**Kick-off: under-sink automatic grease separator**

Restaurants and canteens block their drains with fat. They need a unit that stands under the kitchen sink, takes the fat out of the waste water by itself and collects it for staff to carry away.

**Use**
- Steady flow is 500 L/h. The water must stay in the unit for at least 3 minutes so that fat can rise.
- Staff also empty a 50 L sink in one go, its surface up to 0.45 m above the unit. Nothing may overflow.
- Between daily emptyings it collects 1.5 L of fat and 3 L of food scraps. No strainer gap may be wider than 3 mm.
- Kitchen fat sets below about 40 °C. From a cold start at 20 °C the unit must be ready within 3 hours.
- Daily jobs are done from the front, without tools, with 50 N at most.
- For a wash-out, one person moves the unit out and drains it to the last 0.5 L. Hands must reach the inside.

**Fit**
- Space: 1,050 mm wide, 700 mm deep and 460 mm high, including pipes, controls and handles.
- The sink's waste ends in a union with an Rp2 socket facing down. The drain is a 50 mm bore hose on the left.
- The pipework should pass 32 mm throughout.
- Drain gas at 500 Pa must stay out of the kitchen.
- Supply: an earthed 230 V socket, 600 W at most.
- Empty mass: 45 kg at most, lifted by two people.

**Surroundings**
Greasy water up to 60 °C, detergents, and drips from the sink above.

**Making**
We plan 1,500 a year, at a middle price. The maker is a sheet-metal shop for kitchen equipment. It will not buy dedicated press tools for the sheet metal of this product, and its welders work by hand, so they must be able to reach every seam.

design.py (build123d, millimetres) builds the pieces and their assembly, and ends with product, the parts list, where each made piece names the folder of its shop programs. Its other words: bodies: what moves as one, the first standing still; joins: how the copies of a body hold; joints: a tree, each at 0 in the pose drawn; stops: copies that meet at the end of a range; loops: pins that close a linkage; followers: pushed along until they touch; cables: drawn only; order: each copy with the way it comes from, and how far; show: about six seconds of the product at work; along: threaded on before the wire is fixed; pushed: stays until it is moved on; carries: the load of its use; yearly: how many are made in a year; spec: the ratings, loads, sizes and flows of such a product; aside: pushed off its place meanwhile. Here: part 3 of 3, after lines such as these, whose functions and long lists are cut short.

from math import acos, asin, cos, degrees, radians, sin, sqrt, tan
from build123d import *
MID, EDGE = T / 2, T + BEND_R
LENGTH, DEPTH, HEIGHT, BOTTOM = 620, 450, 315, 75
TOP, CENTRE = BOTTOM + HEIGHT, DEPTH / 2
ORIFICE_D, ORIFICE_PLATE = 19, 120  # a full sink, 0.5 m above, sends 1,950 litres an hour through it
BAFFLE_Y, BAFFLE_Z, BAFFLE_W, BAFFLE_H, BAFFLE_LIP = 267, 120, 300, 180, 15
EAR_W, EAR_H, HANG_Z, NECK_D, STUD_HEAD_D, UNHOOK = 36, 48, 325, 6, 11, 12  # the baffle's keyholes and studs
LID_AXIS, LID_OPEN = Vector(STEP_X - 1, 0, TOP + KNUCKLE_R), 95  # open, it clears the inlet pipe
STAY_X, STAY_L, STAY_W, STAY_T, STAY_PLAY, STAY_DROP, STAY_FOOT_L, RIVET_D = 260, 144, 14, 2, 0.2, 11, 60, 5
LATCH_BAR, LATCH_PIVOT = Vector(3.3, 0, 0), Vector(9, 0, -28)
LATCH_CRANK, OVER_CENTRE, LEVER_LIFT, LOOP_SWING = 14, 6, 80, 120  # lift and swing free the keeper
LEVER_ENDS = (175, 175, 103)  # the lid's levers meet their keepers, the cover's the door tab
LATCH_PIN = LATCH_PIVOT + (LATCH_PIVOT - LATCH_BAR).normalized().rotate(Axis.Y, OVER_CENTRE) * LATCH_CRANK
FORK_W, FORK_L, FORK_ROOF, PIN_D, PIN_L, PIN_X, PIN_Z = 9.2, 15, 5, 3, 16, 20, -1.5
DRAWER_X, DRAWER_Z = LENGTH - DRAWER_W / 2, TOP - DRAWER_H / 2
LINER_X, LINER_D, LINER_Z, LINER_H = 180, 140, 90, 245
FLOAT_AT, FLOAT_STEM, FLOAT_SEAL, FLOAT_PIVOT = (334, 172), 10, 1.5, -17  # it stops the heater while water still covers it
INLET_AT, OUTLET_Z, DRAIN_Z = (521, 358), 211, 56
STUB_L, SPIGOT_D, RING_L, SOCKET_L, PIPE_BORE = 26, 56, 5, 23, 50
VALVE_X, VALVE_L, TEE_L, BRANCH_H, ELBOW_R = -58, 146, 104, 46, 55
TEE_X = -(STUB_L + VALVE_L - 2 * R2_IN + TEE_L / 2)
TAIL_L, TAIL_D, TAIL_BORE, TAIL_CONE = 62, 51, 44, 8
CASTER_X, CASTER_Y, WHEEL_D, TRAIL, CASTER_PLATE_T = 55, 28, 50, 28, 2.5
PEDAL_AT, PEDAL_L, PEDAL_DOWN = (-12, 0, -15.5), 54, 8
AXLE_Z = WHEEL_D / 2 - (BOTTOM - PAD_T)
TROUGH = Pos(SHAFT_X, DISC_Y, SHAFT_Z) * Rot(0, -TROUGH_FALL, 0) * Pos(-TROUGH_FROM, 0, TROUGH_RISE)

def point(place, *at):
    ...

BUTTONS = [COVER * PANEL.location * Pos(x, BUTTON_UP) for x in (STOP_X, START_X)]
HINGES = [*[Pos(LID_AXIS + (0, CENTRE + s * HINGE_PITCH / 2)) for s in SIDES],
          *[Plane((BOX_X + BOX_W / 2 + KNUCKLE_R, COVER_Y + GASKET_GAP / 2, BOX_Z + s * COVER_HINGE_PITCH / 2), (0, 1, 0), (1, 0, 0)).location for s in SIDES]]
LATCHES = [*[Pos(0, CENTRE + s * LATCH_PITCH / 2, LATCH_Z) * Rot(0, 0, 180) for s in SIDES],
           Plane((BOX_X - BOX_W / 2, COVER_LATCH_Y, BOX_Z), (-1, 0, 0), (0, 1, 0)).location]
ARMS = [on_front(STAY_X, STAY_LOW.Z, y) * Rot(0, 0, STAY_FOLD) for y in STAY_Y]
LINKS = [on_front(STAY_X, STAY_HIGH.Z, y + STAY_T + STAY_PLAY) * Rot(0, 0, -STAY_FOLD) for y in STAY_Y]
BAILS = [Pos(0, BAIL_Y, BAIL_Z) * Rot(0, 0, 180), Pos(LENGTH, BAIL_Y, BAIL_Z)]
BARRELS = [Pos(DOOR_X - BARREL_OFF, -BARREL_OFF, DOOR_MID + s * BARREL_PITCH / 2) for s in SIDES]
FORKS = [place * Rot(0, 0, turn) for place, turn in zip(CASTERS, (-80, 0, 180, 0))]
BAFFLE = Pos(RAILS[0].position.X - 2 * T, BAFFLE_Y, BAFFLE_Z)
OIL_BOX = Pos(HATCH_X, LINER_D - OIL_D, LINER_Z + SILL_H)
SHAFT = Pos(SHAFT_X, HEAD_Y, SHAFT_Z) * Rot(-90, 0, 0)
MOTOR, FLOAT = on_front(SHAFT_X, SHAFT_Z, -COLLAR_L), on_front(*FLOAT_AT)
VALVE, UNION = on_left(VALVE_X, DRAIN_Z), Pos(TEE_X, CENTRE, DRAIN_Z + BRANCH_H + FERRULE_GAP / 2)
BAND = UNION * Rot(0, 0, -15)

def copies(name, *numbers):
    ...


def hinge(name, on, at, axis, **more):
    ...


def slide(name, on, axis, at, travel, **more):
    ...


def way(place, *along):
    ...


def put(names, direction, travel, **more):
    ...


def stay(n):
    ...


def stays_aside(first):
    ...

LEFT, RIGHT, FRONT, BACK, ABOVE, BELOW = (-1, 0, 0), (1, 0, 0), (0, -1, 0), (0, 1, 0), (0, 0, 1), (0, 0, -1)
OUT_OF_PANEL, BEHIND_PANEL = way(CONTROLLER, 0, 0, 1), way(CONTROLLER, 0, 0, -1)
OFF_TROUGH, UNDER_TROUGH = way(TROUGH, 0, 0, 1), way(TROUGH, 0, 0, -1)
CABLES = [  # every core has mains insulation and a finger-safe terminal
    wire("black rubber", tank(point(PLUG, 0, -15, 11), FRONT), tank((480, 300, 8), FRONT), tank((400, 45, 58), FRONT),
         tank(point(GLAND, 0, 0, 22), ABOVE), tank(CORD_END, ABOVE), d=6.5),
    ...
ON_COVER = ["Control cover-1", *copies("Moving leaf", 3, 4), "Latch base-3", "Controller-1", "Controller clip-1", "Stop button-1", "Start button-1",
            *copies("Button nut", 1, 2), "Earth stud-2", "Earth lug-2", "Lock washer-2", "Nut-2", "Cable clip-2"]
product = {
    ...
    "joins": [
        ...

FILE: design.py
        # Thread-locking compound
        ["Hub set screw-1", "Disc hub-1", "glue"], ["Pot magnet-1", "Weld stud-3", "glue"],
        *[[f"Caster bolt-{n + 1}", f"Caster pad-{n // 4 + 1}", "glue"] for n in range(16)],
    ],

    "joints": [
        hinge("skimmer", "tank", point(SHAFT, 0, 0, 0), FRONT, holds_by=["Motor shaft-1", "Gear motor-1"]),
        hinge("float", "tank", point(FLOAT, 0, 0, FLOAT_PIVOT), LEFT, range=[0, 20], holds_by="load"),
        hinge("valve", "tank", point(VALVE, 0, 0, 0), BACK, range=[0, 90], holds_by=["Valve lever-1", "Valve body-1"]),
        hinge("lid", "tank", point(HINGES[0], 0, 0, 0), BACK, range=[0, LID_OPEN], holds_by=["Stay arm-1", "Stay link-1"],
              after={"latch 1": LEVER_LIFT, "latch 2": LEVER_LIFT, "loop 1": LOOP_SWING, "loop 2": LOOP_SWING}),
        *[hinge(f"arm {n}", "tank", point(place, 0, 0, 0), FRONT) for n, place in enumerate(ARMS, 1)],
        *[hinge(f"link {n}", "lid", point(place, 0, 0, 0), FRONT) for n, place in enumerate(LINKS, 1)],
        hinge("cover", "tank", point(HINGES[2], 0, 0, 0), ABOVE, range=[0, 112], after={"latch 3": LEVER_LIFT, "loop 3": LOOP_SWING}),
        hinge("door", "tank", point(BARRELS[0], 0, 0, 0), BELOW, range=[0, 188], holds_by=["Pot magnet-1", "Strike plate-1"]),  # until it meets the corner
        slide("drawer", "tank", FRONT, (DRAWER_X, 0, DRAWER_Z), DEPTH, comes_out=True, holds_by=["Pot magnet-2", "Strike plate-2"]),
        slide("oil box", "tank", FRONT, point(OIL_BOX, 0, 0, 0), LINER_D + 20, comes_out=True, after={"door": 110}),
        slide("baffle", "tank", ABOVE, point(BAFFLE, MID, 0, HANG_Z - BAFFLE_Z), UNHOOK / 2, lifts_off=True),  # higher, the keyholes let go
        *[slide(name, "cover", BEHIND_PANEL, point(place, 0, 0, 0), 2.5) for name, place in zip(("stop", "start"), BUTTONS)],
        *[hinge(f"latch {n}", "cover" if n == 3 else "tank", point(place, *LATCH_PIVOT), way(place, 0, -1, 0), range=[0, LEVER_ENDS[n - 1]],
                holds_by=[f"Latch loop-{n}", f"Keeper-{n}"]) for n, place in enumerate(LATCHES, 1)],
        *[hinge(f"loop {n}", f"latch {n}", point(place, *LATCH_PIN), way(place, 0, 1, 0), range=[0, 180], holds_by="hand") for n, place in enumerate(LATCHES, 1)],
        *[hinge(f"bail {n}", "tank", point(place, PIN_X, 0, PIN_Z), way(place, 0, -1, 0), range=[-21, 106], holds_by="hand") for n, place in enumerate(BAILS, 1)],
        *[hinge(f"swivel {n}", "tank", point(place, 0, 0, 0), ABOVE) for n, place in enumerate(FORKS, 1)],
        *[hinge(f"wheel {n}", f"swivel {n}", point(place, -TRAIL, 0, AXLE_Z), way(place, 0, 1, 0)) for n, place in enumerate(FORKS, 1)],
        *[hinge(f"brake {n}", f"swivel {n}", point(place, *PEDAL_AT), way(place, 0, -1, 0), range=[0, PEDAL_DOWN],
                holds_by=[f"Caster brake-{n}", f"Caster fork-{n}"]) for n, place in enumerate(FORKS, 1)],
    ],
    "loops": [{"between": [f"arm {n}", f"link {n}"], "at": point(place, STAY_L, 0, 0), "axis": FRONT} for n, place in enumerate(ARMS, 1)],
    "followers": [{"joint": f"loop {n}", "between": [f"Latch loop-{n}", f"Keeper-{n}", "Control base-1" if n == 3 else "Lid-1"], "pushed": True} for n in (1, 2, 3)],
    "stops": [*[{"joint": "lid", "at": LID_OPEN, "between": [f"Stay arm-{n}", f"Stay link-{n}"]} for n in (1, 2)],
              {"joint": "valve", "at": 90, "between": ["Valve lever-1", "Valve body-1"]},
              *[{"joint": f"bail {n}", "at": 106, "between": [f"Bail-{n}", f"Handle pivot-{2 * n}"]} for n in (1, 2)]],
    "cables": CABLES,  # the cord is longer, and wire ends are drawn without their terminals
    "carries": [{"on": ["Tank shell-1"], "newtons": 450}],  # 45 litres at the greatest flow, 33 at rest
    "spec": {
        "volts": 230, "watts": 510, "hot": {"Heater-1": 105},  # the sheath at its hottest, fouled with fat but under water; the water is kept at 45
        "mates": [["Threaded stub-1", "R2"]],
        "loads": [*[{"joint": f"bail {n}", "newtons": 190} for n in (1, 2)], {"joint": "valve", "newton_metres": 15}],  # it is carried empty
        "flows": [{"of": "water", "bar": 0.02, "in": (*INLET_AT, TOP + STUB_L - 3), "out": (TEE_X - TEE_L / 2 - TAIL_L + 3, CENTRE, DRAIN_Z),
                   "open": {"valve": 90}, "bore": ORIFICE_D}],  # in use the drain valve is shut, at 90, and the water leaves through the hose
    },
    # All welding and passivating really comes first, and the fittings go in with lid, cover and door open; here these are hung last
    "order": [
        put("Tank shell-1", ABOVE, 10),
        {"group": "liner", "steps": [put("Oil liner-1", ABOVE, 10), put(copies("Oil box runner", 1, 2), FRONT, 140), put("Liner side-1", RIGHT, 20),
                                     put("Trough shelf-1", LEFT, 20)]},
        put("@liner", LEFT, 300),
        {"group": "hood", "steps": [put("Hood cap-1", ABOVE, 10), put("Vent boss-1", BELOW, 10), put("Outlet hood-1", BELOW, 30)]},
        {"group": "left end", "steps": [put("End wall-1", ABOVE, 10), put(["Outlet stub-1", "Threaded stub-2", *copies("Handle pivot", 1, 2)], LEFT, 20),
                                        put("Drain doubler-1", RIGHT, 10), put("@hood", RIGHT, 30)]},
        put("@left end", LEFT, 100),
        {"group": "rail", "steps": [put("Drawer rail-1", ABOVE, 10), put(copies("Baffle stud", 1, 2), LEFT, 10)]},
        put("@rail", RIGHT, 180),
        put("Drawer rail-2", RIGHT, 40),
        put(copies("Strike plate", 2, 3), ABOVE, 80),
        {"group": "deck", "steps": [put("Deck-1", ABOVE, 10), put("Threaded stub-1", ABOVE, 20), put(copies("Handle pivot", 3, 4), RIGHT, 20),
                                    put("Flow control-1", BELOW, 10), put("Handle backing-1", LEFT, 10)]},
        put("@deck", ABOVE, 380),
        put(copies("Caster pad", 1, 2, 3, 4), BELOW, 20),
        put(["Bearing housing-1", "Heater boss-1", "Probe boss-1", "Strike plate-1", *copies("Weld stud", 1, 2), *copies("Earth stud", 1, 3)], FRONT, 70),
        put("Control base-1", FRONT, 60),
        put("Canopy-1", FRONT, 40),
        put("Keeper-3", LEFT, 10),
        *[step for n in (1, 2, 3, 4) for step in (
            put([f"Caster plate-{n}", f"Caster fork-{n}", f"Caster wheel-{n}", f"Caster brake-{n}"], BELOW, 30),
            put(copies("Caster bolt", *range(4 * n - 3, 4 * n + 1)), BELOW, 70))],
        *[step for n, side in ((1, LEFT), (2, RIGHT)) for step in (
            {"group": f"bail {n}", "steps": [put(f"Bail-{n}", ABOVE, 10), {"put": [f"Bail grip-{n}"], "along": f"Bail-{n}"}]}, put(f"@bail {n}", side, 30))],
        put(copies("Bail pin", 2, 3), FRONT, 20), put(copies("Bail pin", 1, 4), BACK, 20),
        put("Air valve-1", ABOVE, 30),
        {"group": "float", "steps": [put(["Float switch-1", "Float-1"], ABOVE, 10), put("Float seal-1", FRONT, 20)]},
        {"put": ["@float"], "path": [(0, 40, 0), (0, 0, 230)]}, put("Float nut-1", FRONT, 20),
        put("Bush-1", FRONT, 60), put("Bush-2", BACK, 25), put("Lip seal-1", BACK, 15),
        put("Skimmer shaft-1", FRONT, 110),
        put(["Gear motor-1", "Motor shaft-1"], FRONT, 40),
        put(copies("Motor screw", 1, 2), FRONT, 30),
        {"group": "hub", "steps": [put("Disc hub-1", ABOVE, 10), put(copies("Drive pin", 1, 2), BACK, 15)]},
        put("@hub", BACK, 40), put("Hub set screw-1", ABOVE, 20),
        put(["Heater seal-1", "Probe seal-1"], FRONT, 20), put("Heater-1", FRONT, 350), put("Probe-1", FRONT, 80),
        put([*copies("Rail spacer", 1, 2), *copies("Earth lug", 1, 3), "Cable clip-1"], FRONT, 50), put(["Mounting rail-1", *copies("Lock washer", 1, 3)], FRONT, 50),
        put([*copies("Nut", 1, 3), *copies("Rail screw", 1, 2)], FRONT, 30), put(["Breaker-1", "Terminal block-1"], FRONT, 40),
        # Baffle, disc and trough go in by hand, as they do after each cleaning
        {"put": ["Inlet baffle-1"], "path": [(0, 0, UNHOOK), (-58, 0, 0), (0, 0, 25), (-30, 0, 0), (0, 0, 260)]},
        {"put": ["Skimmer disc-1"], "path": [(0, 80, 0), (-30, 0, 0), (0, 0, 270)]},
        put("Disc washer-1", BACK, 20), put("Wing nut-1", BACK, 20),
        {"group": "trough", "steps": [put("Trough-1", ABOVE, 10), put(copies("Weld stud", 6, 7, 8, 9), OFF_TROUGH, 20), put("Trough stud-1", UNDER_TROUGH, 20),
                                      put("Wiper-1", OFF_TROUGH, 30), put(copies("Spacer washer", 1, 2, 3, 4), OFF_TROUGH, 30),
                                      put(copies("Wiper strip", 1, 2), OFF_TROUGH, 30), put(copies("Lock nut", 1, 2, 3, 4), OFF_TROUGH, 30)]},
        {"put": ["@trough"], "path": [way(TROUGH, -90, 0, 0), (0, -130, 0)]}, put("Wing nut-2", UNDER_TROUGH, 20),
        put(["Cable gland-1", "Weep valve-1"], BELOW, 15), {"put": ["Gland nut-1"], "path": [(0, 0, 16), (0, -50, 0)]}, put("Mains plug-1", BACK, 20),
        {"group": "cover", "steps": [put("Control cover-1", ABOVE, 10), *[put(name, LEFT, 20) for name in ("Earth stud-2", "Earth lug-2", "Lock washer-2", "Nut-2")],
                                     put(["Fixed leaf-3", "Moving leaf-3"], RIGHT, 10), put(["Fixed leaf-4", "Moving leaf-4"], RIGHT, 10),
                                     put("Controller-1", OUT_OF_PANEL, 70), put("Controller clip-1", BEHIND_PANEL, 62),
                                     put(["Stop button-1", "Stop cap-1"], OUT_OF_PANEL, 40), put(["Start button-1", "Start cap-1"], OUT_OF_PANEL, 40),
                                     put(copies("Button nut", 1, 2), BEHIND_PANEL, 36), put("Cable clip-2", LEFT, 20)]},
        put("@cover", FRONT, 150),
        {"put": ["Latch base-3", "Latch lever-3", "Latch loop-3"], "path": [(0, 6, 0), (-30, 0, 0)]},
        {"put": ["Control gasket-1"], "path": [(0, -80, 0), (-260, 0, 0)],  # bonded after welding, with the cover swung open
         "aside": {name: (0, -180, 0) for name in [*ON_COVER, "Stop cap-1", "Start cap-1", "Latch lever-3", "Latch loop-3"]}},
        {"group": "lid", "steps": [put("Lid-1", ABOVE, 10), put(copies("Lid strip", 1, 2), BELOW, 10), put(copies("Keeper", 1, 2), LEFT, 10),
                                   put(["Fixed leaf-1", "Moving leaf-1"], ABOVE, 10), put(["Fixed leaf-2", "Moving leaf-2"], ABOVE, 10)]},
        # The stays are welded on, and the gasket is bonded, with the lid open; here the stays make room instead
        *[{"put": stay(n), "path": [(0, inward, 0), (0, 0, 60)]} for n, inward in ((1, 25), (2, -25))],
        put("@lid", ABOVE, 60, aside=stays_aside(1)),
        *[{"put": [f"Latch base-{n}", f"Latch lever-{n}", f"Latch loop-{n}"], "path": [(0, 0, 6), (-30, 0, 0)]} for n in (1, 2)],
        put("Lid gasket-1", FRONT, 470, aside=stays_aside(2)),
        {"group": "oil box", "steps": [put("Oil box-1", ABOVE, 10), put("Oil box side-1", LEFT, 10), put("Oil box side-2", RIGHT, 10),
                                       put("Oil box handle-1", ABOVE, 30)]},
        put("@oil box", FRONT, 170),
        {"group": "door", "steps": [put("Oil door-1", ABOVE, 10), put("Door tab-1", FRONT, 10), put("Weld stud-3", BACK, 20),
                                    put(["Door hinge pin-1", "Door hinge cap-1"], LEFT, 10), put(["Door hinge pin-2", "Door hinge cap-2"], LEFT, 10),
                                    put("Pot magnet-1", BACK, 20)]},
        put("@door", FRONT, 40),
        put("Drawer gasket-1", FRONT, 20),
        {"group": "drawer", "steps": [put("Drawer front-1", ABOVE, 10), put("Drawer handle-1", FRONT, 10), put("Basket-1", BACK, 10),
                                      *[put(copies(name, n, n + 1), BACK, 20) for name, n in (("Weld stud", 4), ("Nut", 4), ("Pot magnet", 2))]]},
        put("@drawer", FRONT, 470),
        # Valve, tee and tail are screwed on one by one, the tank on a stand; the elbow slides into the hose, and the band closes the loop
        put(["Valve body-1", "Valve lever-1", "Valve grip-1"], LEFT, 30), put("Tee-1", LEFT, 30), put("Hose tail-1", LEFT, 30),
        put("Hose-1", LEFT, 50), put("Hose clip-1", LEFT, 130), put("Hose clip-2", LEFT, 30),
        put("Ferrule gasket-1", ABOVE, 10), put("Elbow-1", LEFT, 80),
        # The band really swings shut on its pin
        put("Ferrule band-1", way(BAND, 0, -1, 0), 50), put("Ferrule band-2", way(BAND, 0, 1, 0), 50), put("Band pin-1", ABOVE, 15),
        put("Band screw-1", way(BAND, 0, -1, 0), 20), put("Nut-6", way(BAND, 0, 1, 0), 10),
    ],
    "show": [
        {"move": {"valve": 90, "latch 1": LEVER_LIFT, "latch 2": LEVER_LIFT}, "seconds": 1},
        {"move": {"loop 1": LOOP_SWING, "loop 2": LOOP_SWING}, "seconds": 0.4},
        {"move": {"lid": LID_OPEN, "door": 110}, "seconds": 1.2},
        {"move": {"start": 2.5}, "seconds": 0.2},
        {"move": {"start": 0}, "seconds": 0.2},
        {"move": {"skimmer": 360}, "seconds": 2.2, "steady": True},
        {"move": {"drawer": 280, "oil box": 120}, "seconds": 1.3},
    ],
}
